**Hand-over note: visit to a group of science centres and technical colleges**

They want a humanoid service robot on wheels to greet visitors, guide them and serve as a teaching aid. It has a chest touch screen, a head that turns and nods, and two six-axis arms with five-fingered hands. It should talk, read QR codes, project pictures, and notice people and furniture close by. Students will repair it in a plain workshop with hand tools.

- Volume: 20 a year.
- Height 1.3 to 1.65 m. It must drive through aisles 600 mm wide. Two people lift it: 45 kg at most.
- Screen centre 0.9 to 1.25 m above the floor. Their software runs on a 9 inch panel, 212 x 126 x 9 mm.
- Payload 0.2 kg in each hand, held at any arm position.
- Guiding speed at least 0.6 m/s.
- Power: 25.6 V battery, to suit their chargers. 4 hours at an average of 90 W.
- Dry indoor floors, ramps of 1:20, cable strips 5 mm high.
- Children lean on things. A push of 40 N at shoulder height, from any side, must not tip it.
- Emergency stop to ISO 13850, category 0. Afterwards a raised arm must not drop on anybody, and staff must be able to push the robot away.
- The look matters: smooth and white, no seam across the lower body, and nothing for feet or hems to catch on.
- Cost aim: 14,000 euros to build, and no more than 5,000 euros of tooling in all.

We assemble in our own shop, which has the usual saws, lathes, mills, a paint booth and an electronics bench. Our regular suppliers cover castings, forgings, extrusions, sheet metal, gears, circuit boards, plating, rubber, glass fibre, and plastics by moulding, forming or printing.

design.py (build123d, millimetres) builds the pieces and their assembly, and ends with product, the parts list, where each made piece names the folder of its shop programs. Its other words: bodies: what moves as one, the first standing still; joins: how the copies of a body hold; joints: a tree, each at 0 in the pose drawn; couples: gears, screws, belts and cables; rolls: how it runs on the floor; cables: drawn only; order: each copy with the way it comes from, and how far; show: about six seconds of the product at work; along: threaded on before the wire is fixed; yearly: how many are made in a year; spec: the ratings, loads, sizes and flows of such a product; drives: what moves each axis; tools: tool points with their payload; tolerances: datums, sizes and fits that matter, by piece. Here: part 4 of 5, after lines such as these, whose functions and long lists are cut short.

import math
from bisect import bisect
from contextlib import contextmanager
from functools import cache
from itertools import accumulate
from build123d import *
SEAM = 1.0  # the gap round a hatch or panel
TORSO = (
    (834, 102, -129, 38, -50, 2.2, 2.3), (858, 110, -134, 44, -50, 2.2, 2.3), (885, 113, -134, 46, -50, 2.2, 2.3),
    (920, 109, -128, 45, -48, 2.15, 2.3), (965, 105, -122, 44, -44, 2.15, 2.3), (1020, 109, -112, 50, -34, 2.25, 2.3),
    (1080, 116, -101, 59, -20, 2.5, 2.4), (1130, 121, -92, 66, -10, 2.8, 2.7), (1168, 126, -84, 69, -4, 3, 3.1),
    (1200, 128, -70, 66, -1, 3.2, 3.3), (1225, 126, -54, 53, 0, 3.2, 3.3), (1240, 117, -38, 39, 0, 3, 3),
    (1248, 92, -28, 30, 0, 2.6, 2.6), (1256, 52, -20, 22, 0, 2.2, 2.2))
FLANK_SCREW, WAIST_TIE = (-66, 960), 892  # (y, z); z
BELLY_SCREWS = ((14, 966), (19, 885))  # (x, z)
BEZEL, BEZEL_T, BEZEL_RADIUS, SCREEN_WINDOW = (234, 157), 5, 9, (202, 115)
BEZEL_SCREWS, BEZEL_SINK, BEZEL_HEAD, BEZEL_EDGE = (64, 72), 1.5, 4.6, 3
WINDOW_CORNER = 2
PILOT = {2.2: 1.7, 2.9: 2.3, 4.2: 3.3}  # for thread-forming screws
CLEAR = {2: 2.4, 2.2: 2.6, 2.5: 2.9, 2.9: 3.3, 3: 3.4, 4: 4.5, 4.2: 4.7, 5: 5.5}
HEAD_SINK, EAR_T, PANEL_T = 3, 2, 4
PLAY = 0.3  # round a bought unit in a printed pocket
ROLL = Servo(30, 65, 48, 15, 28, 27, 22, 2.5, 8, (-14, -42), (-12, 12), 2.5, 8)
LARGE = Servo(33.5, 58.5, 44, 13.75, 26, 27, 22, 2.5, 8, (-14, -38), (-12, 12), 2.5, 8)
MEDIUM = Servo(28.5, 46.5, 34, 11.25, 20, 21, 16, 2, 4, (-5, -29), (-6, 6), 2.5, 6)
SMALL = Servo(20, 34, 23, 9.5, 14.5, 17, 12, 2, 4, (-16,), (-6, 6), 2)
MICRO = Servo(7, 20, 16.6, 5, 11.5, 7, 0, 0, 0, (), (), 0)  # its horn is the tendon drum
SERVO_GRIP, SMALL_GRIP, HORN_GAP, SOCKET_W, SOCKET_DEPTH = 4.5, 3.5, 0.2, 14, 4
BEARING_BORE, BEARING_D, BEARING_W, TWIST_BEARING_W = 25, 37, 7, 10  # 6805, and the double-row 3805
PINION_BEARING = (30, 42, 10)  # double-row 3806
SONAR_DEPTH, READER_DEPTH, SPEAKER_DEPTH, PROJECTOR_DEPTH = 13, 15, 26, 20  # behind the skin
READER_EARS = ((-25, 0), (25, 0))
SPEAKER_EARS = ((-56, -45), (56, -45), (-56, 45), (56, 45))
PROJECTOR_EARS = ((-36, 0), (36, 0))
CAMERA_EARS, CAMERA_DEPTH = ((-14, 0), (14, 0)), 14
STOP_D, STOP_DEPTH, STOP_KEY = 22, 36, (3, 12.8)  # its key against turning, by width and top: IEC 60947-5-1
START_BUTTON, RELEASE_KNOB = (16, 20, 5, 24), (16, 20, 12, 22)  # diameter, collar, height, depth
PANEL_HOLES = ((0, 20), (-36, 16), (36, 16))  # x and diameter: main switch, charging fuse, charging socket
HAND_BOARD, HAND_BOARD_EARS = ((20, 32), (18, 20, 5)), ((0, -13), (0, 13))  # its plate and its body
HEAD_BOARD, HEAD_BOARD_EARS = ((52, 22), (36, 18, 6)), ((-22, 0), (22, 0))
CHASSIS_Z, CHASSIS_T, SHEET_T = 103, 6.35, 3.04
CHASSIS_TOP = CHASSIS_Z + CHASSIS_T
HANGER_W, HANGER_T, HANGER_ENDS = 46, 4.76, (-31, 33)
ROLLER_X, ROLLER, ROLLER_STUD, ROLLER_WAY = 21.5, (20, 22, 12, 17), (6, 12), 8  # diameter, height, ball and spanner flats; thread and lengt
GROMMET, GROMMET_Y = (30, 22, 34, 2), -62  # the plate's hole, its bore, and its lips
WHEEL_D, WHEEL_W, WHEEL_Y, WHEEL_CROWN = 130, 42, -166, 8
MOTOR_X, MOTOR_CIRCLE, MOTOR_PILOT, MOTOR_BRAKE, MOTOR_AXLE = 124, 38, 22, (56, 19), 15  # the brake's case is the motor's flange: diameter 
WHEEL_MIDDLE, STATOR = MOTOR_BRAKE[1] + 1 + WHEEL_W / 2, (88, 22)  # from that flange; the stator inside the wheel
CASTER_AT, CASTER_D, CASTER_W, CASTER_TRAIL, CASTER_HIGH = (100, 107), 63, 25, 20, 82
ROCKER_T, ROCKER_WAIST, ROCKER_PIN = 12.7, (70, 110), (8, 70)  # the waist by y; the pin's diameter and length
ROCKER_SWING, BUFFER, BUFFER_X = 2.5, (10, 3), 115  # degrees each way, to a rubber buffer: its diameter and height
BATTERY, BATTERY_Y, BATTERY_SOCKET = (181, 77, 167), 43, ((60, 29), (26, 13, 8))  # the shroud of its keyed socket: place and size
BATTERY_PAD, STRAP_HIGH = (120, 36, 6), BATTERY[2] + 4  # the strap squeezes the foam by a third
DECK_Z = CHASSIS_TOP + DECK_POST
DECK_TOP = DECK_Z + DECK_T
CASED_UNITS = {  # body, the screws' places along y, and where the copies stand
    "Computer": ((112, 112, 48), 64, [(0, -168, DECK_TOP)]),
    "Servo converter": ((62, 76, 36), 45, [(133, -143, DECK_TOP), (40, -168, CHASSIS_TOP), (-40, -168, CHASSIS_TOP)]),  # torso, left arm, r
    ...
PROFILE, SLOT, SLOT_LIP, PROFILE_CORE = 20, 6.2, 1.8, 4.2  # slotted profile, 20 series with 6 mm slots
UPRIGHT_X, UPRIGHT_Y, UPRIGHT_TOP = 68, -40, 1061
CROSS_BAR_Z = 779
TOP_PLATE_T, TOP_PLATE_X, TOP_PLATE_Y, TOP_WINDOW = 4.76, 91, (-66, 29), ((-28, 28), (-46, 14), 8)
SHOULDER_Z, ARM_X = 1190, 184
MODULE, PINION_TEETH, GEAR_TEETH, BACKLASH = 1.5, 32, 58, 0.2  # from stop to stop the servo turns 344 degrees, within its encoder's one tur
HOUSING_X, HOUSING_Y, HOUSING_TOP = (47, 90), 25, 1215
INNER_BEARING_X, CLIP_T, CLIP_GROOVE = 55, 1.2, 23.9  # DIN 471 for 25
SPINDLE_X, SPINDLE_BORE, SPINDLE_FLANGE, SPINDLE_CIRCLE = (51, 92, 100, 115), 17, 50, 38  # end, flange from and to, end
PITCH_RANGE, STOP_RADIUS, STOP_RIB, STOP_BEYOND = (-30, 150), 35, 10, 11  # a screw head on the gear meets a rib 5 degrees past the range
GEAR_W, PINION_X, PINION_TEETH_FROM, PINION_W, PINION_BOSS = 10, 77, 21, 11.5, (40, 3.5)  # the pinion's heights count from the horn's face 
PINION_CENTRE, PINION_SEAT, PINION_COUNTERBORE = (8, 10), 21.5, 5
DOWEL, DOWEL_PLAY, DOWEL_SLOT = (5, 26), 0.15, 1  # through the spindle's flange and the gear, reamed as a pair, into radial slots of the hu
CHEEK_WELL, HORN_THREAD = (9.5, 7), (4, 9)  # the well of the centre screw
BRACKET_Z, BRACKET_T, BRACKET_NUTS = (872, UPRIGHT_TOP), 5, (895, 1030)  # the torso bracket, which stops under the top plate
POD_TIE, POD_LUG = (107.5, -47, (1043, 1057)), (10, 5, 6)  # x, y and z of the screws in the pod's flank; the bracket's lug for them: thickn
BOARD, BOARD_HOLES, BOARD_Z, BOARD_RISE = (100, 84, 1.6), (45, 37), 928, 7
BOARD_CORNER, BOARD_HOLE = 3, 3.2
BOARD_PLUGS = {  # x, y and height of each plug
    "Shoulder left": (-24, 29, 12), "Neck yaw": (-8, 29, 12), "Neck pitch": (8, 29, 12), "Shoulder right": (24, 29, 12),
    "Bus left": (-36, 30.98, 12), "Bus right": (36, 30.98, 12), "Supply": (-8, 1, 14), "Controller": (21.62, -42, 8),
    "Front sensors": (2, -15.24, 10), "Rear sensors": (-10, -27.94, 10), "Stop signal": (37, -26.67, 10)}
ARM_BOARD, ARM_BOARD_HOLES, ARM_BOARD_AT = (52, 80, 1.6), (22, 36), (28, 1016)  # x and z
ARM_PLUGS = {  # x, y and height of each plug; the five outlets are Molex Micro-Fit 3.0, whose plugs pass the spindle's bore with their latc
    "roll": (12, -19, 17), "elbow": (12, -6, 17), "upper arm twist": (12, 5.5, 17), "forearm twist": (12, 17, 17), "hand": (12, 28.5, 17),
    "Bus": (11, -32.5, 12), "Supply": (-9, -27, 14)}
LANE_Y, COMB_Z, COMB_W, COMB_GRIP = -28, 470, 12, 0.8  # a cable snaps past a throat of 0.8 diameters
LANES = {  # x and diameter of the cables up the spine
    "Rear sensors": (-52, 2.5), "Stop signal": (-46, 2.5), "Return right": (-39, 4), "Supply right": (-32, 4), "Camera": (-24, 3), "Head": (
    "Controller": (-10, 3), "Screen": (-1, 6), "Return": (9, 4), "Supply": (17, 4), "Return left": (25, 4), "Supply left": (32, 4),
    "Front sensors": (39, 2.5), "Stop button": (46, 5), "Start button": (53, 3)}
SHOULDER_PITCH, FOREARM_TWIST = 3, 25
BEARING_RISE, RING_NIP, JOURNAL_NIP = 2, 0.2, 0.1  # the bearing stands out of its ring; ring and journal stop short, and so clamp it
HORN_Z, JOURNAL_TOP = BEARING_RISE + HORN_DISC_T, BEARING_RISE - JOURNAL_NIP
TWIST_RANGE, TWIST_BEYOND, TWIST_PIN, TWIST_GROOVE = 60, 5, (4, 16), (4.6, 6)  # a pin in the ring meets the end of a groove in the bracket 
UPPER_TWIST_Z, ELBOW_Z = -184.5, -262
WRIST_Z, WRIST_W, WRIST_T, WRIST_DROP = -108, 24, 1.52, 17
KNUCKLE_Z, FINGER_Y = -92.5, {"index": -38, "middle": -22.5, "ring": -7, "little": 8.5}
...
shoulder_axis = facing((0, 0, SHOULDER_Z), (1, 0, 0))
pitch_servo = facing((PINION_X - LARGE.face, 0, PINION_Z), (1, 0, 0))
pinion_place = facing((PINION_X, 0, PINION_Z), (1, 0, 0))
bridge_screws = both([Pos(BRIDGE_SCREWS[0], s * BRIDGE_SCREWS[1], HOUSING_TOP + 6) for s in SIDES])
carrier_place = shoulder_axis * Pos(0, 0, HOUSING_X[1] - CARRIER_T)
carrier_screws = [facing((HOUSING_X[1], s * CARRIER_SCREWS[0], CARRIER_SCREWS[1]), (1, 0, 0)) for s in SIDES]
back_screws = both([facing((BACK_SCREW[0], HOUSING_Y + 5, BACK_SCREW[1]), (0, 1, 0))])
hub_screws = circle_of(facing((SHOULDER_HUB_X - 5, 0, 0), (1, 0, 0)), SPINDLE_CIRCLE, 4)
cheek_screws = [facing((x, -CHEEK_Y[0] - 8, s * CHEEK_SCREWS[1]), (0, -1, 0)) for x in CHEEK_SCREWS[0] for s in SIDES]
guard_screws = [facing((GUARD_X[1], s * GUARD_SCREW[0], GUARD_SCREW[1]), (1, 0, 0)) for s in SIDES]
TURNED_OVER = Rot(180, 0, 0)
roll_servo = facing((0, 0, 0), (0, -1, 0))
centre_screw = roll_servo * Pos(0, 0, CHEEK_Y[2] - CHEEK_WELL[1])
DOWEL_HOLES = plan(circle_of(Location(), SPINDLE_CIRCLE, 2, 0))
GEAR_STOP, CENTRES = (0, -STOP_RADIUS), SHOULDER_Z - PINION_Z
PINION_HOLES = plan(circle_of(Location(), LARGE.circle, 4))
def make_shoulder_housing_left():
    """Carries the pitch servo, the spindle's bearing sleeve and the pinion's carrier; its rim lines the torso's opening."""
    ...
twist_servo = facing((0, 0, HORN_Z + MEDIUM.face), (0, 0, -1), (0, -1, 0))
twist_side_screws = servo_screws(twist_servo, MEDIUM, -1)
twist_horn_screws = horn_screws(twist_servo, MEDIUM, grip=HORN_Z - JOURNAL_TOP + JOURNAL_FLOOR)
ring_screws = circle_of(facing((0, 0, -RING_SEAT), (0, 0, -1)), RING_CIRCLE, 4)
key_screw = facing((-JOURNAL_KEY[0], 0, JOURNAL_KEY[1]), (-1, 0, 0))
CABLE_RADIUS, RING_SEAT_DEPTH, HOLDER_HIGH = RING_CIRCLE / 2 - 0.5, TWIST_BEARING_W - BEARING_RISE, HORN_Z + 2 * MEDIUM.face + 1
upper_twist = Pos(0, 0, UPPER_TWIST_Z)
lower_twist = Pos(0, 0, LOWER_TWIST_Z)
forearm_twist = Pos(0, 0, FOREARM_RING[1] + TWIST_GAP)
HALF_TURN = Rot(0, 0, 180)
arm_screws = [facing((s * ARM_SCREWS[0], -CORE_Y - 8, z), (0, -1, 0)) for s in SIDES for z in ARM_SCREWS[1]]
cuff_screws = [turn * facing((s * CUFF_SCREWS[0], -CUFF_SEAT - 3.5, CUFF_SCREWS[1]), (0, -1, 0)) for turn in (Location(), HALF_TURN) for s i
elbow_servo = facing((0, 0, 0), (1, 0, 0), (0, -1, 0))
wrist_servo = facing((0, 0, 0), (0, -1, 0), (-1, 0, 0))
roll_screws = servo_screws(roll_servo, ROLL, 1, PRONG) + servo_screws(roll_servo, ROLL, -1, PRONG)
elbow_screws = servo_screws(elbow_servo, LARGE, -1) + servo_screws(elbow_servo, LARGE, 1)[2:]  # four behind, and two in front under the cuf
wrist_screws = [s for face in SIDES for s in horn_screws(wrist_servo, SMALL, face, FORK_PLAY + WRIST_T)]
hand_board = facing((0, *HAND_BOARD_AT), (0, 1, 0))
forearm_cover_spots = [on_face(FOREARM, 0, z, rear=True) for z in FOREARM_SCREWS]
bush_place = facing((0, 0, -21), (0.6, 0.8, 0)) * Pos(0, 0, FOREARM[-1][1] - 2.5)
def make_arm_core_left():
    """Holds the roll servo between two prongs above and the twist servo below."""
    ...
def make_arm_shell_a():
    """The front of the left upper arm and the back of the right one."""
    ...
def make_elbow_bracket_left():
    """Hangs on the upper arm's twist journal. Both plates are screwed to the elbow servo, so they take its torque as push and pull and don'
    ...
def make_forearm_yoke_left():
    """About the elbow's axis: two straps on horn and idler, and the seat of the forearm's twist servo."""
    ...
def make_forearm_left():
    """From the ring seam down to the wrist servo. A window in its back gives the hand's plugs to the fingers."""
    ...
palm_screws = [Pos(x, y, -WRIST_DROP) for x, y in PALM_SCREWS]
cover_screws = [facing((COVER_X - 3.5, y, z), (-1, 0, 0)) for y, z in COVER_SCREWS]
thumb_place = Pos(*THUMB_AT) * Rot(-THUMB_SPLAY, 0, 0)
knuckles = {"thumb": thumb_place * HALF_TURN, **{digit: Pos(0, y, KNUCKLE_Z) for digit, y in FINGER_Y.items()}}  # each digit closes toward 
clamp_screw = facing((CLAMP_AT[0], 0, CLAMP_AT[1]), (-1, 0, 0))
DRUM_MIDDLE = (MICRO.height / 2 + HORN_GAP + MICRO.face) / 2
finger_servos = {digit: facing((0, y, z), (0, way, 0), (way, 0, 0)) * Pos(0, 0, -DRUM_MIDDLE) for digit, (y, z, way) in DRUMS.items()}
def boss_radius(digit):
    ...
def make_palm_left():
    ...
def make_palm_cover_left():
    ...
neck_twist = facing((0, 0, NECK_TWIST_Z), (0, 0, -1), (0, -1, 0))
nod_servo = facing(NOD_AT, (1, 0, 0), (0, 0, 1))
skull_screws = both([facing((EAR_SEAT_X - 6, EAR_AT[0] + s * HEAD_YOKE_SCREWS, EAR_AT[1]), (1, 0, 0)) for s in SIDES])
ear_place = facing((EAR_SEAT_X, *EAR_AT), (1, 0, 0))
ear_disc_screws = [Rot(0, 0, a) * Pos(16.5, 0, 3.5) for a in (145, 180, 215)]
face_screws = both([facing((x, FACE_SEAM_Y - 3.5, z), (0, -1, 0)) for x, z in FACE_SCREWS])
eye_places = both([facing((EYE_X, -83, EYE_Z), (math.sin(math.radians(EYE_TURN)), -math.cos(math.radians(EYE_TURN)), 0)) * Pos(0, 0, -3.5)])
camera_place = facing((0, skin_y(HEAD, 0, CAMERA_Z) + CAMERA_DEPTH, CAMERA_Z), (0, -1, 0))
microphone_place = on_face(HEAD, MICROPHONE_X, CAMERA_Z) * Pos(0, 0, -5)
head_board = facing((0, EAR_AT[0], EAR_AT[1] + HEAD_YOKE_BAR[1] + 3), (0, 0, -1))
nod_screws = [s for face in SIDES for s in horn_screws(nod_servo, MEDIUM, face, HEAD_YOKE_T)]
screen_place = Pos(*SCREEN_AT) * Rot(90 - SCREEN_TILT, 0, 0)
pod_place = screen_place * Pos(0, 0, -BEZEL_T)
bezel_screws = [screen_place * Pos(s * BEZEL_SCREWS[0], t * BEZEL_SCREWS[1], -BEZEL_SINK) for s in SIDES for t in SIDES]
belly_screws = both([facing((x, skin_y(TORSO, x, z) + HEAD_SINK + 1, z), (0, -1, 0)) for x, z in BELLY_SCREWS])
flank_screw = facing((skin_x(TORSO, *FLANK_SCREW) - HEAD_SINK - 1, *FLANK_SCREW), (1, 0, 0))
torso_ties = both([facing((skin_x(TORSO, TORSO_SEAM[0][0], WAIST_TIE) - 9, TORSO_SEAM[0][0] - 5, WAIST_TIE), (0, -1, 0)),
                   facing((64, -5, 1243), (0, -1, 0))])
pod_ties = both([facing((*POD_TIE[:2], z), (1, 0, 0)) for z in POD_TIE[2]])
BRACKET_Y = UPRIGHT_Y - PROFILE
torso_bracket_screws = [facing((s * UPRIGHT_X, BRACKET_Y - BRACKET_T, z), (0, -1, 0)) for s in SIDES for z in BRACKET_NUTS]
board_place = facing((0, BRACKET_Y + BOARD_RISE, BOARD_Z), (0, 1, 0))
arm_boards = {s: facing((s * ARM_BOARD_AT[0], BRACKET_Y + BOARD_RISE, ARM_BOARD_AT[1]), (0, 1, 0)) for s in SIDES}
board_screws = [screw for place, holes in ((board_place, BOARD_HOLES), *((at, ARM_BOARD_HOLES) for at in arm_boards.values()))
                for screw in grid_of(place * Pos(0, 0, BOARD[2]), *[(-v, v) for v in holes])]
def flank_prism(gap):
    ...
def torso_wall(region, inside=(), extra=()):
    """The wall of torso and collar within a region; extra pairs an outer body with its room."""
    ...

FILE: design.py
@cache
def make_flank_panel_left():
    with BuildPart() as panel:
        add(torso_wall(flank_prism(-SEAM / 2), rods([flank_screw], 11, 10, -4)))
        add(screw_ways([flank_screw], CLEAR[2.9], 4, 6.2), mode=CUT)
    return panel.part


@cache
def make_bezel():
    with BuildPart() as bezel:
        with BuildSketch():
            RectangleRounded(*BEZEL, BEZEL_RADIUS)
            RectangleRounded(*SCREEN_WINDOW, WINDOW_CORNER, mode=CUT)
        extrude(amount=-BEZEL_T)
        fillet(bezel.faces().sort_by(Axis.Z)[-1].outer_wire().edges(), BEZEL_EDGE)
        with GridLocations(2 * BEZEL_SCREWS[0], 2 * BEZEL_SCREWS[1], 2, 2):
            CounterBoreHole(CLEAR[2.2] / 2, BEZEL_HEAD / 2, BEZEL_SINK)
    return bezel.part


@cache
def make_torso_bracket():
    """On the uprights; it carries the front shell, the flank panels and the three boards."""
    half, face = UPRIGHT_X + PROFILE / 2, BRACKET_Y - BRACKET_T
    (seat, tie_y, (tie_z, _)), (thick, behind, below) = POD_TIE, POD_LUG
    end = seat - 3.5
    lug = rounded([(UPRIGHT_X, face), (end, face, 8), (end, tie_y + behind), (end - thick, tie_y + behind), (half + 1, BRACKET_Y), (UPRIGHT_X, BRACKET_Y)])
    with BuildPart() as bracket:
        add(along_y(pad((-half, half), BRACKET_Z, 6), face, BRACKET_Y))
        add([along_y(pad((x - 6, x + 6), (z - 6, z + 6), 4), skin_y(TORSO, x, z) + HEAD_SINK + 5, face) for u, z in BELLY_SCREWS for x in (-u, u)])
        add(paired([slab((50, flank_screw.position.X - 4), (FLANK_SCREW[0] - 5, BRACKET_Y), (FLANK_SCREW[1] - 6, FLANK_SCREW[1] + 6))]))
        add(paired([along_z(lug, tie_z - below, BRACKET_Z[1])]))
        add(rods(board_screws, 6.5, -BOARD[2], -BOARD[2] - BOARD_RISE))
        add([along_y(pad(x, z, 8), face - 1, BRACKET_Y + 1) for x, z in (((-34, 34), (900, 950)), ((12, 44), (990, 1042)), ((-44, -12), (990, 1042)))], mode=CUT)
        add(rods(belly_screws + both([flank_screw]), PILOT[2.9], 0, -15) + rods(board_screws, PILOT[2.9], 0, -11.5)
            + rods(pod_ties, PILOT[2.2], 0, -11) + screw_ways(torso_bracket_screws, CLEAR[5], BRACKET_T), mode=CUT)
    return bracket.part


def bare_board(size, holes):
    width, height, thickness = size
    return flat_plate(pad((-width / 2, width / 2), (-height / 2, height / 2), BOARD_CORNER), thickness,
                      {BOARD_HOLE: [(s * holes[0], t * holes[1]) for s in SIDES for t in SIDES]})


@cache
def make_carrier_board():
    """Controller, bus driver and the plugs of the torso's servos and of the sensors."""
    return bare_board(BOARD, BOARD_HOLES)


@cache
def make_arm_board():
    """A fuse and a plug for each lead of one arm."""
    return bare_board(ARM_BOARD, ARM_BOARD_HOLES)


# ---------------------------------------------------------------- Mirrored pieces


@cache
def make_hatch_frame_right():
    return mirror(make_hatch_frame_left(), Plane.YZ)


@cache
def make_side_hatch_right():
    return mirror(make_side_hatch_left(), Plane.YZ)


@cache
def make_hip_panel_right():
    return mirror(make_hip_panel_left(), Plane.YZ)


@cache
def make_shoulder_housing_right():
    return mirror(make_shoulder_housing_left(), Plane.YZ)


@cache
def make_arm_core_right():
    return mirror(make_arm_core_left(), Plane.YZ)


@cache
def make_arm_shell_b():
    return mirror(make_arm_shell_a(), Plane.YZ)


@cache
def make_elbow_bracket_right():
    return mirror(make_elbow_bracket_left(), Plane.YZ)


@cache
def make_forearm_yoke_right():
    return mirror(make_forearm_yoke_left(), Plane.YZ)


@cache
def make_forearm_right():
    return mirror(make_forearm_left(), Plane.YZ)


@cache
def make_palm_right():
    return mirror(make_palm_left(), Plane.YZ)


@cache
def make_palm_cover_right():
    return mirror(make_palm_cover_left(), Plane.YZ)


@cache
def make_flank_panel_right():
    return mirror(make_flank_panel_left(), Plane.YZ)


# ---------------------------------------------------------------- Layout: where each copy stands, what it moves with, and the order of assembly

places, links, joins, joints, couples, drives, order = {}, {"frame": []}, [], [], [], [], []
benches = [order]
ABOVE, BELOW, FRONT, BACK = (0, 0, 1), (0, 0, -1), (0, -1, 0), (0, 1, 0)
NAME = {1: "left", -1: "right"}


def numbers(vector):
    return [round(v, 4) + 0.0 for v in vector]


def copy_of(name, place, link="frame"):
    places.setdefault(name, []).append(place)
    links.setdefault(link, []).append(f"{name}-{len(places[name])}")
    return links[link][-1]


def put(copies, way, travel):
    benches[-1].append({"put": list(copies), "from": numbers(way), "travel": travel})


def fit(name, place, link="frame", way=None, travel=40, **joined):
    """One copy, put in from a way (its own z, if none is given); joined names the kind of join and the copies that it takes."""
    new = copy_of(name, place, link)
    put([new], way or way_of(place), travel)
    for kind, others in joined.items():
        joins.extend([new, other, kind] for other in ([others] if isinstance(others, str) else others))
    return new


def drive_in(name, spots, link="frame"):
    """Screws; those that point the same way go in at one step. All metric ones are set with thread lock."""
    steps, locked = {}, ", thread lock" * (not name.startswith("Tapping"))
    for spot in spots:
        steps.setdefault(tuple(numbers(way_of(spot))), []).append(copy_of(name + locked, spot, link))
    for way, copies in steps.items():
        put(copies, way, round(float(name.rpartition("x")[2])) + 2)


@contextmanager
def built_aside(name, way, travel):
    benches.append([])
    yield
    steps = benches.pop()
    benches[-1].append({"group": name, "steps": [{"put": steps[0]["put"]}, *steps[1:]]})
    put(["@" + name], way, travel)


def sided(side, place):
    return place if side > 0 else opposite(place)


def toward(side, place, way):
    """A direction in a place of the left side, as it lies on this side."""
    v = (place * Pos(*way)).position - place.position
    return Vector(side * v.X, v.Y, v.Z)


def hinge(name, on, moves, place, axis=ABOVE, side=1, span=None, **more):
    joints.append({"name": name, "type": "hinge", "on": on, "moves": moves, "at": numbers(sided(side, place).position),
                   "axis": numbers(toward(side, place, axis) * side), **({"range": list(span)} if span else {}), **more})


def servo_unit(size, place, on, moves, way, travel, turn=0):
    pair = [copy_of(f"{size} servo", place, on), copy_of(f"{size} servo output", place * Rot(0, 0, turn), moves)]
    put(pair, way, travel)
    return pair


def bearing(name, place, on, moves, way, travel=20):
    pair = [copy_of(f"{name} outer ring", place, on), copy_of(f"{name} inner ring", place, moves)]
    put(pair, way, travel)
    return pair


RATINGS = {"Roll": (5.3, 16), "Large": (3.5, 10.6), "Medium": (1.3, 4.1), "Small": (0.4, 1.1), "Finger": (0.05, 0.15)}  # N m, lasting and at stall


def driven(joint, servo, speed, gain=1):
    rated, peak = RATINGS[servo[0].split()[0]]
    drives.append({"joint": joint, "by": servo, "rated": round(rated * gain, 3), "peak": round(peak * gain, 3), "speed": speed})


def slot_nuts(screws, grip):
    for screw in screws:
        nut = screw * Pos(0, 0, -grip - SLOT_LIP)
        fit("Slot nut", nut, way=ABOVE, travel=round(UPRIGHT_TOP - nut.position.Z + 10))


def cased_units(level, screws):
    for name, (_, _, spots) in CASED_UNITS.items():
        for spot in spots:
            if spot[2] == level:
                fit(name, Pos(*spot))
    drive_in("Cap screw M4x6", screws)


def lay_rocker():
    for side in SIDES:
        fit("Rocker buffer", Pos(side * BUFFER_X, CASTER_AT[1], CHASSIS_Z), way=BELOW, travel=10, glue="Chassis plate-1")
    with built_aside("rocker", BELOW, 30):
        rocker = fit("Rocker", Pos(0, 0, CASTER_HIGH), "rocker")
        pin = fit("Rocker pin", rocker_axis * Pos(0, 0, -ROCKER_PIN[1] / 2), "rocker", travel=60, press=rocker)
        for side, place in zip(SIDES, pillow_places):  # the inner rings stand against the rocker, and their set screws are tightened on the pin
            put([copy_of("Pillow block", place), copy_of("Pillow block ring", place, "rocker")], way_of(place) * side, 20)
        for k, place in enumerate(caster_places, 1):
            axle = place * facing((0, CASTER_TRAIL, CASTER_D / 2 - CASTER_HIGH), (1, 0, 0))
            put([copy_of("Caster plate", place, "rocker"), copy_of("Caster fork", place, f"caster {k}"), copy_of("Caster wheel", axle, f"caster wheel {k}")],
                BELOW, 20)
            hinge(f"caster swivel {k}", "rocker", f"caster {k}", place * Pos(0, 0, -12))
            hinge(f"caster wheel {k}", f"caster {k}", f"caster wheel {k}", axle)
        drive_in("Cap screw M5x12", caster_screws, "rocker")
    drive_in("Cap screw M4x10", pillow_screws)
    hinge("rocker", "frame", "rocker", rocker_axis, span=(-ROCKER_SWING, ROCKER_SWING), holds_by="load")


def lay_base():
    order.append({"put": [copy_of("Chassis plate", Pos(0, 0, CHASSIS_Z))]})
    fit("Grommet", Pos(0, GROMMET_Y, CHASSIS_Z), travel=12)
    for side in SIDES:
        fit("Upright", Pos(side * UPRIGHT_X, UPRIGHT_Y, CHASSIS_TOP))
    for x, y in post_spots:
        fit("Deck post", Pos(x, y, CHASSIS_TOP))
    drive_in("Cap screw M5x16", [facing((x, y, CHASSIS_Z), BELOW) for x, y in upright_cores + post_spots])
    gusset_ties = sorted(both([gusset_place * facing((SHEET_T, y, z), (1, 0, 0)) for y, z in GUSSET_HOLES]), key=lambda p: p.position.Z)
    slot_nuts(gusset_ties, SHEET_T)
    for place in (gusset_place, HALF_TURN * Pos(0, -2 * UPRIGHT_Y, 0) * gusset_place):
        fit("Gusset", place)
    drive_in("Cap screw M5x8", gusset_ties + gusset_screws)
    for side in SIDES:
        wheel, motor = f"{NAME[side]} wheel", sided(side, motor_place) * Rot(0, 0, 90 - 90 * side)
        with built_aside(f"{NAME[side]} wheel drive", BELOW, 50):
            fit("Motor bracket", Pos(side * MOTOR_X, WHEEL_Y, WHEEL_D / 2) * Rot(0, 0, 90 - 90 * side))
            pair = [copy_of("Hub motor", motor), copy_of("Hub motor wheel", motor, wheel)]
            put(pair, (side, 0, 0), 20)
            drive_in("Cap screw M5x12", circle_of(motor * Pos(0, 0, -SHEET_T) * TURNED_OVER, MOTOR_CIRCLE, 4))
        drive_in("Cap screw M5x8", [s for s in bracket_screws if s.position.X * side > 0])
        hinge(wheel, "frame", wheel, motor * Pos(0, 0, WHEEL_MIDDLE), (0, 0, side))
        drives.append({"joint": wheel, "by": pair, "rated": 3, "peak": 3.5, "speed": 620, "brake": True})  # the peak is the driver's limit of 7 A
    lay_rocker()
    for place in battery_stops:
        fit("Battery stop", place)
    drive_in("Cap screw M5x10", battery_stop_screws)
    fit("Battery", Pos(0, BATTERY_Y, CHASSIS_TOP))
    with built_aside("battery strap", ABOVE, 180):
        strap = fit("Battery strap", Pos(0, BATTERY_Y, CHASSIS_TOP))
        fit("Battery pad", Pos(0, BATTERY_Y, CHASSIS_TOP + STRAP_HIGH), way=BELOW, travel=180, glue=strap)
    drive_in("Cap screw M5x8", strap_screws)
    cased_units(CHASSIS_TOP, chassis_screws)
    fit("Deck", Pos(0, 0, DECK_Z))
    drive_in("Cap screw M5x16", [Pos(x, y, DECK_TOP) for x, y in post_spots])
    cased_units(DECK_TOP, deck_screws)
    slot_nuts(comb_screws, BRACKET_T)
    fit("Cable comb", Location(), way=BACK)
    drive_in("Cap screw M5x10", comb_screws)
    fit("Cross bar", facing((-CROSS_BAR_L / 2, UPRIGHT_Y - PROFILE / 2, CROSS_BAR_Z), (1, 0, 0)), way=FRONT)
    drive_in("Cap screw M5x30", both([facing((UPRIGHT_X + PROFILE / 2, UPRIGHT_Y - PROFILE / 2, CROSS_BAR_Z), (1, 0, 0))]))


def panel_unit(name, place, d):
    fit(name, place, travel=45)
    fit(f"Panel nut M{d}", place * Pos(0, 0, -PANEL_T), way=-way_of(place), travel=40)


def lay_skirt():
    """It is fitted out through its open bottom, and lowered over the spine."""
    def from_within(name, place, way, gap, **joined):
        new = fit(name, place, **joined)
        benches[-1][-1] = {"put": [new], "path": [numbers(Vector(way) * gap), [0, 0, -800]]}
        return new

    def panel(name, way, gap, units=(), holders=()):
        with built_aside(name.lower(), way, gap):
            fit(name, Location(), glue=skirt)
            for unit_name, place, ears in units:
                fit(unit_name, place, way=-way_of(place), travel=25)
                drive_in("Tapping screw 2.9x9.5", ear_screws(place, ears))
            for unit_name, place, d in holders:
                panel_unit(unit_name, place, d)
        benches[-1][-1] = {"put": benches[-1][-1]["put"], "path": [numbers(Vector(way) * gap), [0, 0, -800]]}

    with built_aside("skirt", ABOVE, 1050):
        skirt = fit("Skirt", Location())
        for place in sunk(skirt_screws, HANGER_T):
            fit("Insert M4", place, travel=10, press=skirt)  # melted in
        from_within("Front waist rib", Location(), BELOW, 8, glue=skirt)
        from_within("Rear waist rib", Location(), BELOW, 8, glue=skirt)
        panel("Rear panel", FRONT, 45, [("Projector", projector_place, PROJECTOR_EARS)],
              [("Stop button", stop_place, STOP_D), ("Start button", start_place, START_BUTTON[0]), ("Brake release", release_place, RELEASE_KNOB[0])])
        panel("Speaker frame", BACK, 5, [("Loudspeaker", speaker_place, SPEAKER_EARS)])
        panel("Reader surround", BACK, 20, [("Code reader", reader_place, READER_EARS)])
        for side in SIDES:
            from_within(f"Hatch frame {NAME[side]}", Location(), (-side, 0, 0), 60, glue=skirt)
        from_within("Hatch lintel", Location(), FRONT, 20, glue=skirt)
        from_within("Hatch sill", Location(), FRONT, 60, glue=skirt)
        for place in sonar_places:
            from_within("Ultrasonic sensor", place * Pos(0, 0, -SONAR_DEPTH), -way_of(place), 45, glue=skirt)  # hot-melt, which peels off
    for place in hanger_places:
        fit("Skirt hanger", place, way=BELOW, travel=75)
    drive_in("Cap screw M5x10", hanger_screws)
    drive_in("Cap screw M4x10", skirt_screws)
    for place in roller_places:
        fit("Ball roller", place, travel=ROLLER_STUD[1] + 2)  # with thread lock


def close_skirt():
    for side in SIDES:
        fit(f"Side hatch {NAME[side]}", Location(), way=(side, 0, 0), travel=90)
    with built_aside("battery hatch", BACK, 70):
        fit("Battery hatch", Location())
        for name, (x, d) in zip(("Main switch", "Charging fuse", "Charging socket"), PANEL_HOLES):
            panel_unit(name, socket_place * Pos(x, 0), d)
    drive_in("Tapping screw 2.9x13", sunk(both(hatch_spots) + battery_hatch_spots[0] + battery_hatch_spots[1], HEAD_SINK))


def lay_shoulder(side):
    at, name, out, inward = lambda place: sided(side, place), NAME[side], (side, 0, 0), (-side, 0, 0)
    shoulder, pinion = f"{name} shoulder", f"{name} pinion"
    spindle = SHOULDER * facing((0, 0, 0), (1, 0, 0))
    with built_aside(f"{name} shoulder drive", ABOVE, 30):
        housing = fit(f"Shoulder housing {name}", Location())
        sleeve = fit("Bearing sleeve", at(shoulder_axis * Pos(0, 0, INNER_BEARING_X)), travel=70, glue=housing)
        fit("Pinion carrier", at(carrier_place), travel=60, glue=sleeve)
        bearing("Pinion bearing", at(pinion_place * Pos(0, 0, HOUSING_X[1] - PINION_X - PINION_BEARING[2])), "frame", pinion, out, 45)
        bearing("Spindle bearing", at(shoulder_axis * Pos(0, 0, INNER_BEARING_X)), "frame", shoulder, inward)
        bearing("Spindle bearing", at(shoulder_axis * Pos(0, 0, HOUSING_X[1] - BEARING_W)), "frame", shoulder, out)
        shaft = fit("Spindle", at(spindle), shoulder, travel=45)
        fit("Circlip", at(spindle * Pos(0, 0, INNER_BEARING_X - CLIP_T)), shoulder, inward, 15, snap=shaft)
        turn = side * SHOULDER_PITCH * GEAR_TEETH / PINION_TEETH
        servo = servo_unit("Large", at(pitch_servo), "frame", pinion, inward, 50, turn)
        small = fit("Pinion", at(pinion_place) * Rot(0, 0, turn), pinion, travel=50)
        drive_in("Cap screw M2.5x25", [at(pinion_place) * Rot(0, 0, turn) * Pos(x, y, PINION_SEAT) for x, y in PINION_HOLES], pinion)
        drive_in("Cap screw M2.5x8", map(at, servo_screws(pitch_servo, LARGE)))  # servo and carrier are screwed where the spigot has put them
        drive_in("Tapping screw 2.9x22", map(at, carrier_screws))
        with built_aside(f"{name} gear", out, 40):
            large = fit("Shoulder gear", at(spindle * Pos(0, 0, SPINDLE_X[2])), shoulder)
            drive_in("Cap screw M4x8", [at(spindle * Pos(*GEAR_STOP, SPINDLE_X[2]) * TURNED_OVER)], shoulder)
        for x, y in DOWEL_HOLES:
            fit("Dowel", at(spindle * Pos(x, y, SPINDLE_X[1])), shoulder, travel=25, press=[shaft, large])
        fit("Pinion guard", Rot(0, 0, 90 - 90 * side), way=out, travel=20)
        drive_in("Tapping screw 2.2x9.5", map(at, guard_screws))
        hub = fit("Shoulder hub", SHOULDER * Rot(0, 0, 90 - 90 * side), shoulder, out)
        drive_in("Cap screw M4x25", [at(SHOULDER * s) for s in hub_screws], shoulder)
        for turned_over in (Location(), TURNED_OVER):
            for screw in sunk(cheek_screws, 8):
                fit("Insert M3", at(SHOULDER * turned_over * screw), shoulder, travel=10, press=hub)  # melted in
    drive_in("Tapping screw 4.2x16", [s for s in housing_screws if s.position.X * side > 0])
    hinge(f"{name} shoulder pitch", "frame", shoulder, SHOULDER * Pos(72, 0, 0), (-1, 0, 0), side, [end - SHOULDER_PITCH for end in PITCH_RANGE])
    hinge(pinion, "frame", pinion, pinion_place, (0, 0, -1), side)
    couples.append({"follows": pinion, "drive": f"{name} shoulder pitch", "ratio": -GEAR_TEETH / PINION_TEETH, "between": [small, large]})
    driven(f"{name} shoulder pitch", servo, 60, 0.95 * GEAR_TEETH / PINION_TEETH)


def lay_twist(side, place, on, moves, ring, limb, limb_place, turn=0, stop=False):
    """A twist joint, and the printed piece that it turns; returns the servo."""
    at, out, turning = lambda p: sided(side, place * p), toward(side, place, BELOW), Rot(0, 0, turn)
    servo = servo_unit("Medium", at(twist_servo), on, moves, out, 50, -side * turn)
    drive_in("Cap screw M2.5x8", map(at, twist_side_screws), on)
    fit("Horn disc", at(turning * Pos(0, 0, BEARING_RISE)), moves, out, 10)
    bearing("Twist bearing", at(Pos(0, 0, -RING_SEAT_DEPTH)), on, moves, out)
    seat = fit(ring, sided(side, place) * Rot(0, 0, 90 - 90 * side), on, out, 15)
    if stop:
        fit("Stop pin", at(Pos(CABLE_RADIUS, 0, -TWIST_PIN[1])), on, out, 15, press=seat)
    journal = fit("Twist journal", at(turning), moves, out, 30)
    drive_in("Pan screw M2x8", [at(turning * s) for s in twist_horn_screws], moves)
    drive_in("Tapping screw 2.9x16", map(at, ring_screws), on)
    fit(limb, limb_place, moves, out, 30, glue=journal)
    drive_in("Tapping screw 2.9x9.5", [at(turning * key_screw)], moves)
    return servo


def digit_places(digit):
    root, (knuckle, middle) = HAND * knuckles[digit], FINGER_POSE[digit]
    first = root * Rot(0, knuckle, 0)
    return root, first, first * Pos(0, 0, -DIGIT_LINKS[digit]) * Rot(0, middle, 0)

def lay_hand(side):
    at, name = lambda place: sided(side, place), NAME[side]
    either = lambda place: at(place) * Rot(0, 0, 90 - 90 * side)  # for a piece that is symmetric about its own XZ plane
    hand, inward = f"{name} hand", toward(side, HAND, (-1, 0, 0))
    palm = fit(f"Palm {name}", at(HAND), hand)
    servos = {digit: servo_unit("Finger", at(HAND * place), hand, f"{name} {digit} drum", inward, 20) for digit, place in finger_servos.items()}
    cover = fit(f"Palm cover {name}", at(HAND), hand, inward)
    drive_in("Tapping screw 2.2x9.5", [at(HAND * s) for s in cover_screws], hand)
    fit("Wrist bracket", either(HAND), hand, travel=15)
    drive_in("Tapping screw 2.2x9.5", [at(HAND * s) for s in palm_screws], hand)
    for digit, servo in servos.items():
        root, first, tip = digit_places(digit)
        knuckle, middle, drum, thumb = f"{name} {digit}", f"{name} {digit} tip", f"{name} {digit} drum", digit == "thumb"
        with built_aside(knuckle, toward(side, root, (1, 0, 0) if thumb else BELOW), 25):
            link = fit({"thumb": "Thumb link", "little": "Little finger link"}.get(digit, "Finger link"), either(first), knuckle)
            end = fit("Fingertip", either(tip), middle, toward(side, tip, BELOW), 20)
            fit("Link pin", at(tip * facing((0, LINK_PIN / 2, 0), FRONT)), knuckle, travel=15, press=link)
            fit("Finger pad", at(tip * facing((PAD_AT[0], 0, PAD_AT[1]), (-1, 0, 0))), middle, travel=10, glue=end)
            drive_in("Tapping screw 2.2x6.5", [at(first * clamp_screw)], knuckle)
            drive_in("Tapping screw 2.2x6.5", [at(tip * clamp_screw)], middle)
        if thumb:
            fit("Link pin", at(HAND * thumb_place * facing((0, LINK_PIN / 2, 0), FRONT)), hand, travel=20, press=cover)
        pose, wound = FINGER_POSE[digit][0], PULLEY_R / DRUM_R
        hinge(knuckle, hand, knuckle, root, BACK, side, THUMB_RANGE if thumb else (-pose, 90 - pose),
              **({"after": {f"{name} thumb": THUMB_RANGE[0]}} if digit == "index" else {}))  # or it closes on the thumb
        hinge(middle, knuckle, middle, tip, BACK, side)
        hinge(drum, hand, drum, HAND * finger_servos[digit] * Pos(0, 0, DRUM_MIDDLE), (0, 0, DRUMS[digit][2]), side)
        couples.append({"follows": drum, "drive": knuckle, "ratio": -wound if thumb else wound, "cable": True})
        couples.append({"follows": middle, "drive": knuckle, "ratio": boss_radius(digit) / PULLEY_R, "cable": True})
        driven(knuckle, servo, 240, 0.9 * wound)
    middle_y = (FINGER_Y["index"] + FINGER_Y["little"]) / 2
    for s in SIDES:  # a pin from each edge of the palm carries two fingers
        fit("Knuckle pin", at(HAND * facing((0, middle_y + s * PLAY, KNUCKLE_Z), (0, s, 0))), hand, travel=35, press=palm)


def lay_arm(side):
    at, name = lambda place: sided(side, place), NAME[side]
    shoulder, upper, elbow, yoke, forearm, hand = (f"{name} {part}" for part in ("shoulder", "upper arm", "elbow", "forearm yoke", "forearm", "hand"))
    down = toward(side, ARM, BELOW)
    with built_aside(f"{name} arm", (side, 0, 0), 60):
        fit(f"Arm core {name}", at(ARM), upper)
        servo = servo_unit("Roll", at(ARM * roll_servo), upper, shoulder, -down, 50)
        drive_in("Cap screw M2.5x10", [at(ARM * s) for s in roll_screws], upper)
        hinge(f"{name} shoulder roll", shoulder, upper, ARM, FRONT, side, (0, 90))
        driven(f"{name} shoulder roll", servo, 60)

        servo = lay_twist(side, ARM * upper_twist, upper, elbow, "Twist ring", f"Elbow bracket {name}", at(ARM), stop=True)
        hinge(f"{name} upper arm twist", upper, elbow, ARM * upper_twist, ABOVE, side, (-TWIST_RANGE, TWIST_RANGE))
        driven(f"{name} upper arm twist", servo, 90)

        servo = servo_unit("Large", at(ELBOW * elbow_servo), elbow, yoke, down, 60)
        drive_in("Cap screw M2.5x8", [at(ELBOW * s) for s in elbow_screws], elbow)
        fit("Elbow cuff", at(ARM), elbow, down, 85)
        drive_in("Tapping screw 2.2x9.5", [at(ARM * s) for s in cuff_screws], elbow)
        fit(f"Forearm yoke {name}", at(ELBOW), yoke, down)
        drive_in("Cap screw M2.5x8", [at(s) for face in SIDES for s in horn_screws(ELBOW * elbow_servo, LARGE, face, count=4)], yoke)
        hinge(f"{name} elbow", elbow, yoke, ELBOW, (-1, 0, 0), side, (0, 90))
        driven(f"{name} elbow", servo, 90)

        servo = lay_twist(side, ELBOW * lower_twist, yoke, forearm, "Forearm ring", f"Forearm {name}", at(LOWER_ARM), FOREARM_TWIST)
        hinge(f"{name} forearm twist", yoke, forearm, ELBOW * lower_twist, ABOVE, side, (-45 - FOREARM_TWIST, 45 - FOREARM_TWIST))
        driven(f"{name} forearm twist", servo, 120)

        fit("Cable bush", at(LOWER_ARM * bush_place), forearm, travel=12, press=f"Forearm {name}-1")
        servo = servo_unit("Small", at(HAND * wrist_servo), forearm, hand, down, 40)
        drive_in("Cap screw M2x8", map(at, servo_screws(HAND * wrist_servo, SMALL, -1, SMALL_GRIP)), forearm)
        with built_aside(hand, down, 40):
            lay_hand(side)
        drive_in("Cap screw M2x4", [at(HAND * s) for s in wrist_screws], hand)
        with built_aside(f"{name} forearm cover", toward(side, LOWER_ARM, BACK), 30):
            fit("Forearm cover", at(LOWER_ARM), forearm)
            fit("Hand controller", at(LOWER_ARM * hand_board), forearm, toward(side, LOWER_ARM, FRONT), 15)
            drive_in("Tapping screw 2.2x6.5", [at(LOWER_ARM * s) for s in ear_screws(hand_board, HAND_BOARD_EARS)], forearm)
        drive_in("Tapping screw 2.2x9.5", [at(LOWER_ARM * s) for s in sunk(forearm_cover_spots, 2)], forearm)
        hinge(f"{name} wrist", forearm, hand, HAND, BACK, side, (-30, 30))
        driven(f"{name} wrist", servo, 120)

        for kind, turn, way in zip("AB"[::side], (Location(), HALF_TURN), (FRONT, BACK)):
            fit(f"Arm shell {kind}", at(ARM) * turn, upper, toward(side, ARM, way))
            drive_in("Tapping screw 2.9x16", [at(ARM) * turn * s for s in arm_screws], upper)
    for face, turned_over in zip(SIDES, (Location(), TURNED_OVER)):
        place = SHOULDER * turned_over
        fit("Cheek", place if side > 0 else opposite(place) * Rot(0, 180, 0), shoulder, toward(side, place, FRONT), 20)
        drive_in("Cap screw M3x14", [at(place * s) for s in cheek_screws], shoulder)
        drive_in("Cap screw M2.5x8", map(at, horn_screws(ARM * roll_servo, ROLL, face, count=8 if face > 0 else 4)), shoulder)
    drive_in("Cap screw M4x25", [at(ARM * centre_screw)], shoulder)


def lay_neck():
    with built_aside("neck", ABOVE, 50):
        fit("Neck bridge", Location())
        servo = lay_twist(1, neck_twist, "frame", "neck", "Twist ring", "Neck column", Location())
    drive_in("Tapping screw 4.2x16", bridge_screws)
    hinge("neck yaw", "frame", "neck", neck_twist, BELOW, span=(-75, 75))
    driven("neck yaw", servo, 270)
    servo = servo_unit("Medium", nod_servo, "neck", "head", (1, 0, 0), 45)
    drive_in("Cap screw M2.5x8", servo_screws(nod_servo, MEDIUM), "neck")
    fit("Head yoke", Location(), "head", travel=50)
    drive_in("Cap screw M2x8", nod_screws, "head")
    fit("Head controller", head_board, "head", ABOVE, 15)
    drive_in("Tapping screw 2.2x6.5", ear_screws(head_board, HEAD_BOARD_EARS), "head")
    hinge("neck pitch", "neck", "head", nod_servo, span=(-20, 20))
    driven("neck pitch", servo, 60)


def lay_head():
    fit("Skull", Location(), "head", BACK, 120)
    drive_in("Tapping screw 2.9x16", skull_screws, "head")
    for side in SIDES:
        fit("Ear disc", sided(side, ear_place) * Rot(0, 0, 90 - 90 * side), "head")
    drive_in("Tapping screw 2.2x9.5", both([ear_place * s for s in ear_disc_screws]), "head")
    with built_aside("face", FRONT, 50):
        face = fit("Face", Location(), "head")
        for name, place in (*(("Eye display", eye) for eye in eye_places), ("Microphone", microphone_place)):
            fit(name, place, "head", -way_of(place), 20, glue=face)  # hot-melt, which peels off
        fit("Camera", camera_place, "head", BACK, 20)
        drive_in("Tapping screw 2.2x6.5", ear_screws(camera_place, CAMERA_EARS), "head")
    drive_in("Tapping screw 2.9x13", face_screws, "head")


def lay_torso_frame():
    for side in SIDES:
        fit(f"Hip panel {NAME[side]}", Location(), way=(side, 0, 0), travel=60)
    drive_in("Tapping screw 2.9x13", both(hip_screws))
    slot_nuts(torso_bracket_screws, BRACKET_T)
    fit("Top plate", Pos(0, 0, UPRIGHT_TOP))
    drive_in("Cap screw M5x16", [Pos(x, y, UPRIGHT_TOP + TOP_PLATE_T) for x, y in upright_cores])
    fit("Torso bracket", Location(), way=FRONT)
    drive_in("Cap screw M5x10", torso_bracket_screws)
    fit("Carrier board", board_place)
    for place in arm_boards.values():
        fit("Arm board", place)
    drive_in("Tapping screw 2.9x9.5", board_screws)


def lay_torso_front():
    with built_aside("front shell", FRONT, 130):
        fit("Belly", Location(), way=BELOW, glue=fit("Screen pod", Location(), way=BELOW, glue=fit("Chest", Location())))
    drive_in("Tapping screw 2.9x13", belly_screws)
    drive_in("Tapping screw 2.2x9.5", pod_ties)
    for side in SIDES:
        fit(f"Flank panel {NAME[side]}", Location(), way=(side, 0, 0), travel=70)
    drive_in("Tapping screw 2.9x13", both([flank_screw]))
    fit("Touch screen", pod_place)
    fit("Bezel", screen_place)
    drive_in("Tapping screw 2.2x9.5", bezel_screws)


def close_torso():
    """The back is the service cover: it goes on when the arms' leads are through the spindles and plugged in, and comes off with the arms in place."""
    with built_aside("back shell", BACK, 130):
        fit("Lower back", Location(), way=BELOW, glue=fit("Middle back", Location(), way=BELOW, glue=fit("Upper back", Location())))
    drive_in("Tapping screw 2.9x13", back_screws + torso_ties)


SHOULDER = Pos(0, 0, SHOULDER_Z) * Rot(-SHOULDER_PITCH, 0, 0)
ARM = SHOULDER * Pos(ARM_X, 0, 0)
ELBOW = ARM * Pos(0, 0, ELBOW_Z)
LOWER_ARM = ELBOW * lower_twist * Rot(0, 0, FOREARM_TWIST) * forearm_twist.inverse()
HAND = LOWER_ARM * Pos(0, 0, WRIST_Z)

lay_base()
lay_skirt()
lay_torso_frame()
for each in SIDES:
    lay_shoulder(each)
lay_neck()
lay_torso_front()
for each in SIDES:
    lay_arm(each)
lay_head()
close_torso()
close_skirt()

# ---------------------------------------------------------------- Pieces

MADE = {  # material and finish
    ("mild steel S235", "black powder paint"): ["Chassis plate"],
    ("mild steel S235", "zinc steel"): ["Motor bracket", "Gusset", "Skirt hanger"],
    ("aluminium 5052-H32", "aluminium"): ["Deck", "Top plate", "Rocker", "Battery strap", "Battery stop", "Horn disc"],
    ("aluminium 6063-T6", "aluminium"): ["Upright", "Cross bar", "Deck post"],
    ("PA12", "dark grey plastic"): ["Cable comb", "Hatch frame left", "Hatch frame right", "Speaker frame", "Hatch sill", "Hatch lintel",
        "Torso bracket", "Neck bridge", "Head yoke"],
    ("aluminium 6061-T6", "aluminium"): ["Spindle", "Bearing sleeve", "Pinion carrier", "Twist journal", "Twist ring"],
    ("PA6", "white paint"): ["Skirt"],
    ("PA12", "white plastic"): ["Front waist rib", "Rear waist rib", "Arm core left", "Arm core right", "Palm left", "Palm right", "Palm cover left",
        "Palm cover right", "Finger link", "Little finger link", "Thumb link", "Fingertip"],
    ("PA12", "white paint"): ["Rear panel", "Battery hatch", "Side hatch left", "Side hatch right", "Hip panel left", "Hip panel right",
        "Reader surround", "Shoulder hub", "Cheek", "Arm shell A", "Arm shell B", "Elbow bracket left", "Elbow bracket right", "Elbow cuff",
        "Forearm yoke left", "Forearm yoke right", "Forearm left", "Forearm right", "Forearm cover", "Neck column", "Skull", "Ear disc", "Face", "Chest",
        "Screen pod", "Middle back", "Belly", "Upper back", "Lower back", "Flank panel left", "Flank panel right"],
    ("FR4", "green plastic"): ["Carrier board", "Arm board"],
    ("PA12", "black plastic"): ["Shoulder housing left", "Shoulder housing right", "Pinion guard"],
    ("aluminium 7075-T6", "dark grey anodised aluminium"): ["Pinion"],
    ("aluminium 7075-T6", "black anodised aluminium"): ["Shoulder gear"],
    ("acetal (POM)", "white plastic"): ["Forearm ring"],
    ("aluminium 5052-H32", "black anodised aluminium"): ["Wrist bracket"],
    ("ABS", "white paint"): ["Bezel"],
}


def tapped(holes, d, depth):
    pitch = {2: 0.4, 2.5: 0.45, 4: 0.7, 5: 0.8}[d]
    return [{"male": False, "d": d, "pitch": pitch, "from": numbers(h.position), "to": numbers(h.position - way_of(h) * depth)} for h in holes]


def unit(name, grams, finish="black plastic", **more):
    return {"bought": name, "grams": grams, "finish": finish, **more}


def servo_pieces(size, servo, name, grams):
    case = tapped(side_holes(servo) + side_holes(servo, -1), servo.side_thread, 5) if servo.holes else []
    horns = tapped(horn_holes(servo) + horn_holes(servo, -1), servo.thread, servo.face - servo.height / 2 - HORN_GAP) if servo.holes else []
    horns += tapped([shaft_end], *HORN_THREAD) * (servo is ROLL)
    return {f"{size} servo": unit(name, round(0.9 * grams, 1), threads=case),
            f"{size} servo output": unit(name, round(0.1 * grams, 1), "dark grey paint", threads=horns)}


def panel_thread(d, male):
    return [{"male": male, "d": d, "pitch": 1, "from": [0, 0, 0], "to": [0, 0, -12 if male else -3.5]}]


SCREWS = {"Cap screw": "ISO4762", "Pan screw": "ISO7045", "Tapping screw": "TAPPING"}
HUB_MOTOR = "brushless hub motor 5 inch with solid tyre, 24 V 7 A, 3 N m, two ball bearings, encoder and spring-applied brake 2.5 N m with hand release and release switch"
CASTER = f"swivel caster {CASTER_D} mm, {CASTER_HIGH} high, with ball races, 40 kg"
PILLOW_BLOCK = "pillow block KP08 with ball bearing 8 mm and two set screws"
BOUGHT = {
    **servo_pieces("Roll", ROLL, "bus servo 12 V 8 A, 16 N m stall, 357:1, absolute magnetic encoder, RS-485", 190),
    **servo_pieces("Large", LARGE, "bus servo 12 V 4.4 A, 10.6 N m stall, 272:1, absolute magnetic encoder, RS-485", 165),
    **servo_pieces("Medium", MEDIUM, "bus servo 12 V 2.3 A, 4.1 N m stall, 353:1, absolute magnetic encoder, RS-485", 82),
    **servo_pieces("Small", SMALL, "bus servo 12 V 0.9 A, 1.1 N m stall, 288:1, absolute magnetic encoder, RS-485", 23),
    **servo_pieces("Finger", MICRO, "sub-micro servo 6 V 0.5 A, 0.15 N m stall, 270 degrees, with potentiometer and tendon drum", 6),
    "Hub motor": unit(HUB_MOTOR, 1000, "aluminium", threads=tapped(circle_of(TURNED_OVER, MOTOR_CIRCLE, 4), 5, 10)),
    "Hub motor wheel": unit(HUB_MOTOR, 900, "black rubber"),
    "Caster plate": unit(CASTER, 110, "zinc steel"), "Caster fork": unit(CASTER, 90, "zinc steel"), "Caster wheel": unit(CASTER, 65, "grey rubber"),
    "Pillow block": unit(PILLOW_BLOCK, 32, "zinc steel"), "Pillow block ring": unit(PILLOW_BLOCK, 8, "steel"),
    "Rocker pin": {"bought": f"ISO2338 {ROCKER_PIN[0]}x{ROCKER_PIN[1]}"}, "Rocker buffer": {"bought": f"FOOT {BUFFER[0]}x{BUFFER[1]}", "finish": "black rubber"},
    "Ball roller": unit("ball transfer unit with stud M6 and ball 12 mm, 40 kg", 45, "zinc steel",
                        threads=[{"male": True, "d": ROLLER_STUD[0], "pitch": 1, "from": [0, 0, 0], "to": [0, 0, -ROLLER_STUD[1]]}]),
    "Brake release": unit("pull knob with twist lock for two Bowden cables, M16", 40, "yellow plastic", threads=panel_thread(16, True)),
    "Battery": unit("LiFePO4 battery 25.6 V 15 Ah (384 Wh) with protection board 50 A, thermistor, inner fuse 60 A and shrouded XT90 socket", 3900, "dark blue plastic"),
    "Battery pad": unit("self-adhesive foam pad 120 x 36 x 6", 4, "black rubber", material="foam"),
    "Grommet": unit("cable grommet for a hole of 30", 5, "black rubber", material="rubber"),
    "Cable bush": unit("slit cable bush for a hole of 14 and a cable of 3", 1, "black rubber", material="rubber"),
    "Finger pad": unit("self-adhesive silicone pad 7 x 2", 0.1, "white rubber", material="silicone"),
    "Computer": unit("mini computer 19 V 40 W with fan, wireless module and audio amplifier", 620, "dark grey paint"),
    "Servo converter": unit("DC-DC converter 24 V to 12 V, 20 A", 380, "aluminium"),
    "Computer converter": unit("DC-DC converter 24 V to 19 V 4 A and 5 V 3 A", 180, "aluminium"),
    "Motor driver": unit("dual brushless motor driver 24 V 2 x 10 A with encoder inputs, brake outputs, enable and inhibit inputs, USB", 120, "red paint"),
    "Contactor": unit("contactor 24 V coil with diode, 60 A", 130),
    "Safety relay": unit("safety relay 24 V for a supply of 19 to 30 V, two channels, monitored start, four instant contacts", 190, "yellow plastic"),
    "Brake relay": unit("changeover relay with mounting ears, 24 V coil with resistor, 30 A on the making and 20 A on the breaking contact", 40),
    "Fuse block": unit("blade fuse block 60 A with cover: two buses, six ways and a return bar", 140),
    "Main fuse": unit("covered MIDI fuse holder with fuse 50 A", 40),
    "Charging diode": unit("blocking diode module 45 V 10 A", 30),
    "Loudspeaker": unit("loudspeaker 90 mm, 8 ohm 10 W", 380),
    "Code reader": unit("QR code reader module 5 V 1 W, USB", 45),
    "Projector": unit("pico projector 5 V 8 W", 140),
    "Camera": unit("camera module 5 V 1 W, USB", 8),
    "Ultrasonic sensor": unit("ultrasonic range sensor 5 V 15 mA, cans 16 mm", 9, "dark grey paint"),
    "Main switch": unit("battery isolating switch 48 V 60 A", 45, threads=panel_thread(20, True)),
    "Charging fuse": unit("panel fuse holder with fuse 5 A", 14, threads=panel_thread(16, True)),
    "Charging socket": unit("charging socket 3-pin (plus, minus, inhibit), 29 V 5 A", 16, "steel", threads=panel_thread(16, True)),
    "Stop button": unit("emergency stop button 22 mm, latching, two opening contacts, 24 V 3 A", 45, "red plastic", threads=panel_thread(22, True)),
    "Start button": unit("push button 16 mm, 24 V 1 A", 12, "blue plastic", threads=panel_thread(16, True)),
    **{f"Panel nut M{d}": unit(f"panel nut M{d}x1", 5, "steel", threads=panel_thread(d, False)) for d in (16, 20, 22)},
    "Touch screen": unit("touch screen 9 inch, 5 V 4 W", 330, "#2b3648 paint"),
    "Eye display": unit("display module 1.5 inch, 3.3 V 0.3 W, SPI", 7),
    "Head controller": unit("microcontroller board 5 V 1 W, USB, with two SPI display ports and an audio codec with microphone bias", 10, "green plastic"),
    "Hand controller": unit("six-channel servo controller, RS-485 in and through, 12 V in, 6 V 3 A out", 6, "green plastic"),
    "Microphone": unit("electret microphone capsule 9.7 mm, 3 V", 1),
    "Spindle bearing outer ring": {"bought": "BEARING 6805"}, "Spindle bearing inner ring": {"bought": "BEARING 6805"},
    **{f"{use} bearing {ring} ring": unit(f"double-row angular contact ball bearing {size}", grams, "steel", material="bearing steel")
       for use, size, shares in (("Twist", "3805-2RS, 25 x 37 x 10", (21, 12)), ("Pinion", "3806-2RS, 30 x 42 x 10", (24, 14)))
       for ring, grams in zip(("outer", "inner"), shares)},
    "Circlip": unit("circlip DIN 471 25 x 1.2", 2, "blackened steel", material="spring steel", flexible=True),
    "Slot nut": unit("slot nut M5 with sprung ball, for slot 6", 2, "zinc steel", threads=tapped([Pos(0, 0, 1.2)], 5, 4.6)),
    "Insert M3": {"bought": "INSERT M3x6"}, "Insert M4": {"bought": "INSERT M4x5"},
    "Dowel": {"bought": f"ISO2338 {DOWEL[0]}x{DOWEL[1]}"}, "Stop pin": {"bought": f"ISO2338 {TWIST_PIN[0]}x{TWIST_PIN[1]}"},
    **{name: unit(f"coiled spring pin ISO 8750 {PIN_D} x {length}", round(0.018 * length, 1), "steel", material="spring steel")
       for name, length in (("Link pin", LINK_PIN), ("Knuckle pin", KNUCKLE_PIN))},
    **{name: {"bought": name.partition(",")[0].replace(kind, standard), "finish": "zinc steel"}
       for kind, standard in SCREWS.items() for name in places if name.startswith(kind)},
}

# Rails
#   25.6 V  battery, 15 Ah -> main fuse 50 A -> main switch -> the fuse block's standing bus; 6 mm2. All returns meet on the block's bar.
#           The standing bus feeds the computer converter (fuse 7.5 A), the safety relay (2 A) and the contactor.
#   25.6 V  drives, 41 A if every motor stalls: contactor 60 A -> the block's second bus -> motor driver (15 A) and three servo converters (15 A each); 2.5 mm2.
#   29 V    charging socket -> fuse 5 A -> blocking diode -> main fuse; the socket's pins are dead without a charger.
#           The charger's plug ties the third pin to minus, and with it the motor driver's inhibit input: while it is in, the wheels stay braked; 0.5 mm2.
#   12 V    3 x 20 A, 2.5 mm2: a servo converter and a brake relay each for the carrier board (13.4 A at stall) and the two arm boards (19.3 A at stall).
#   19 V    4 A for the computer and 5 V 3 A for the projector, from the computer converter.
#   6 V     3 A in each forearm, from the hand controller. 5 V for the sensors comes from the carrier board and from USB.
# Stop, category 0
#   The stop button opens both channels of the safety relay, and its four contacts open at once: they drop the contactor, drop the three brake relays, take the
#   motor driver's enable, so that the wheel brakes close, and tell the carrier board. No drive moves under power after that. The computer stays on.
#   A dropped brake relay parts its board from the converter and shorts the board's 12 V. A servo that the arm's weight turns then drives its current through
#   the diodes of its own bridge into that short, and so brakes: a raised arm sinks slowly, and a hand can lift it away. Each coil hangs on its converter's fused way,
#   so the same happens on the main switch, a blown fuse of the block or the battery's cut-off.
#   Releasing the button starts nothing: the relay closes again only on the start button.
# Loads
#   Hub motors, 2 x 7 A, with encoders, brakes and release switches: motor driver, one cable each; the driver hangs on the computer's USB.
#     To push a stopped or flat robot, the knob on the rear panel opens both brakes by Bowden cables; the switches then bar the drive.
#   Each servo has a lead and a fuse of its own. Drivers and encoders are inside the servos, on one RS-485 bus.
#     Carrier board: shoulder pitch, 4.4 A, fuse 5 A, 0.5 mm2; neck yaw and pitch, 2.3 A, fuse 3 A, 0.34 mm2.
#     Arm boards: roll, 8 A, fuse 10 A, 1 mm2; elbow, 4.4 A, fuse 5 A, 0.5 mm2; each twist, 2.3 A, fuse 3 A, 0.34 mm2;
#     hand controller, 1.4 A, and through it the wrist, 0.9 A, fuse 3 A, 0.34 mm2.
#   Finger servos, 0.5 A each: hand controller, a flat lead each. Ultrasonic sensors: carrier board, a front and a rear loom of four.
#   Screen, projector, code reader, loudspeaker, carrier board, camera and head controller: computer. Eyes and microphone: head controller.
# Every way in arms and neck passes a servo's plug of 13 x 4.5, and those in the hands one of 6 x 3. An arm is wired on the bench; the plugs at the boards' end,
# within a circle of 12.8 (the roll's, which goes first, of 14.6), are fed one by one through the spindle's bore of 17 and plugged in from the open back.

# Plugs, ring lugs and push-on terminals are not drawn: each cable ends where its plug sits

cables = []
TWIST_SOCKET_Z = HORN_Z + MEDIUM.face + MEDIUM.height / 2 - SOCKET_DEPTH


def via(link, place, *corners, side=1):
    """Corners of a cable's way, given in a place of the left side."""
    return [(link, sided(side, place * Pos(*corner)).position) for corner in corners]


def cable(d, colour, *corners, bend=None):
    """A cable along straight runs with round bends; a bare corner belongs to the frame."""
    way = [corner if isinstance(corner[0], str) else ("frame", Vector(corner)) for corner in corners]
    runs = [b - a for (_, a), (_, b) in zip(way, way[1:])]
    through = [(*way[0], runs[0])]
    for k, (before, after) in enumerate(zip(runs, runs[1:])):
        link, corner = way[k + 1]
        reach = min((bend or 5 * d) * math.tan(math.radians(before.get_angle(after)) / 2) + d,
                    before.length * (0.5 if k else 0.9), after.length * (0.5 if k < len(runs) - 2 else 0.9))
        through += [(link, corner - before.normalized() * reach, before), (link, corner + after.normalized() * reach, after)]
    through.append((*way[-1], runs[-1]))
    apart = lambda a, b: (a[1] - b[1]).length > d / 2
    kept = [through[0], *(stop for stop, following in zip(through[1:], through[2:]) if apart(stop, following) and apart(stop, through[0])),
            through[-1]]
    cables.append({"d": d, "finish": f"{colour} rubber", "through": [[link, numbers(at), numbers(ahead.normalized())] for link, at, ahead in kept]})


def twin(d, apart, *corners):
    """A red and a black core, the second shifted by apart."""
    way = [corner if isinstance(corner[0], str) else ("frame", Vector(corner)) for corner in corners]
    shifts = [Vector(apart)] * len(way)
    for end, next_to in ((0, 1), (-1, -2)):  # both end on the same face
        run = (way[next_to][1] - way[end][1]).normalized()
        shifts[end] = shifts[end] - run * run.dot(shifts[end])
    cable(d, "red", *way)
    cable(d, "black", *((link, at + shift) for (link, at), shift in zip(way, shifts)))


def cord(*stops):
    """A tendon or coupling cord through these points."""
    spots = [at for _, at in stops]
    ways = [after - before for before, after in zip([spots[0], *spots], [*spots[1:], spots[-1]])]
    cables.append({"d": TENDON, "finish": "white rubber", "through": [[link, numbers(at), numbers(way.normalized())] for (link, at), way in zip(stops, ways)]})


def socket(name, x, z, out=30, copy=0, end=1):
    """A terminal in the back (1) or the front (-1) of a cased unit, and a point so far before it."""
    (_, length, _), _, spots = CASED_UNITS[name]
    u, v, foot = spots[copy]
    return [(u + x, v + end * (length / 2 + y), foot + z) for y in (0, out)]


def stud(name, x, y, up_to, copy=0):
    """A terminal in the top of a cased unit, and the point above it at a height."""
    (_, _, height), _, spots = CASED_UNITS[name]
    u, v, foot = spots[copy]
    return [(u + x, v + y, z) for z in (foot + height, up_to)]


def plug(name, x=0, out=30, arm=0):
    """A plug on the carrier board, or on the board of an arm, and a point so far before it."""
    u, v, high = (ARM_PLUGS if arm else BOARD_PLUGS)[name]
    return via("frame", arm_boards.get(arm, board_place), (u + x, v, high), (u + x, v, high + out))


def tail(place, depth, x=0, y=0, out=25, link="frame", side=1):
    """The back of a unit, and a point so far behind it."""
    return via(link, place, (x, y, -depth), (x, y, -depth - out), side=side)


def spine(name, y):
    """A lane up between the uprights, through the comb and behind the cross bar."""
    x = LANES[name][0]
    return [(x, LANE_Y, 300), (x, LANE_Y, 660), (x, y, 780)]
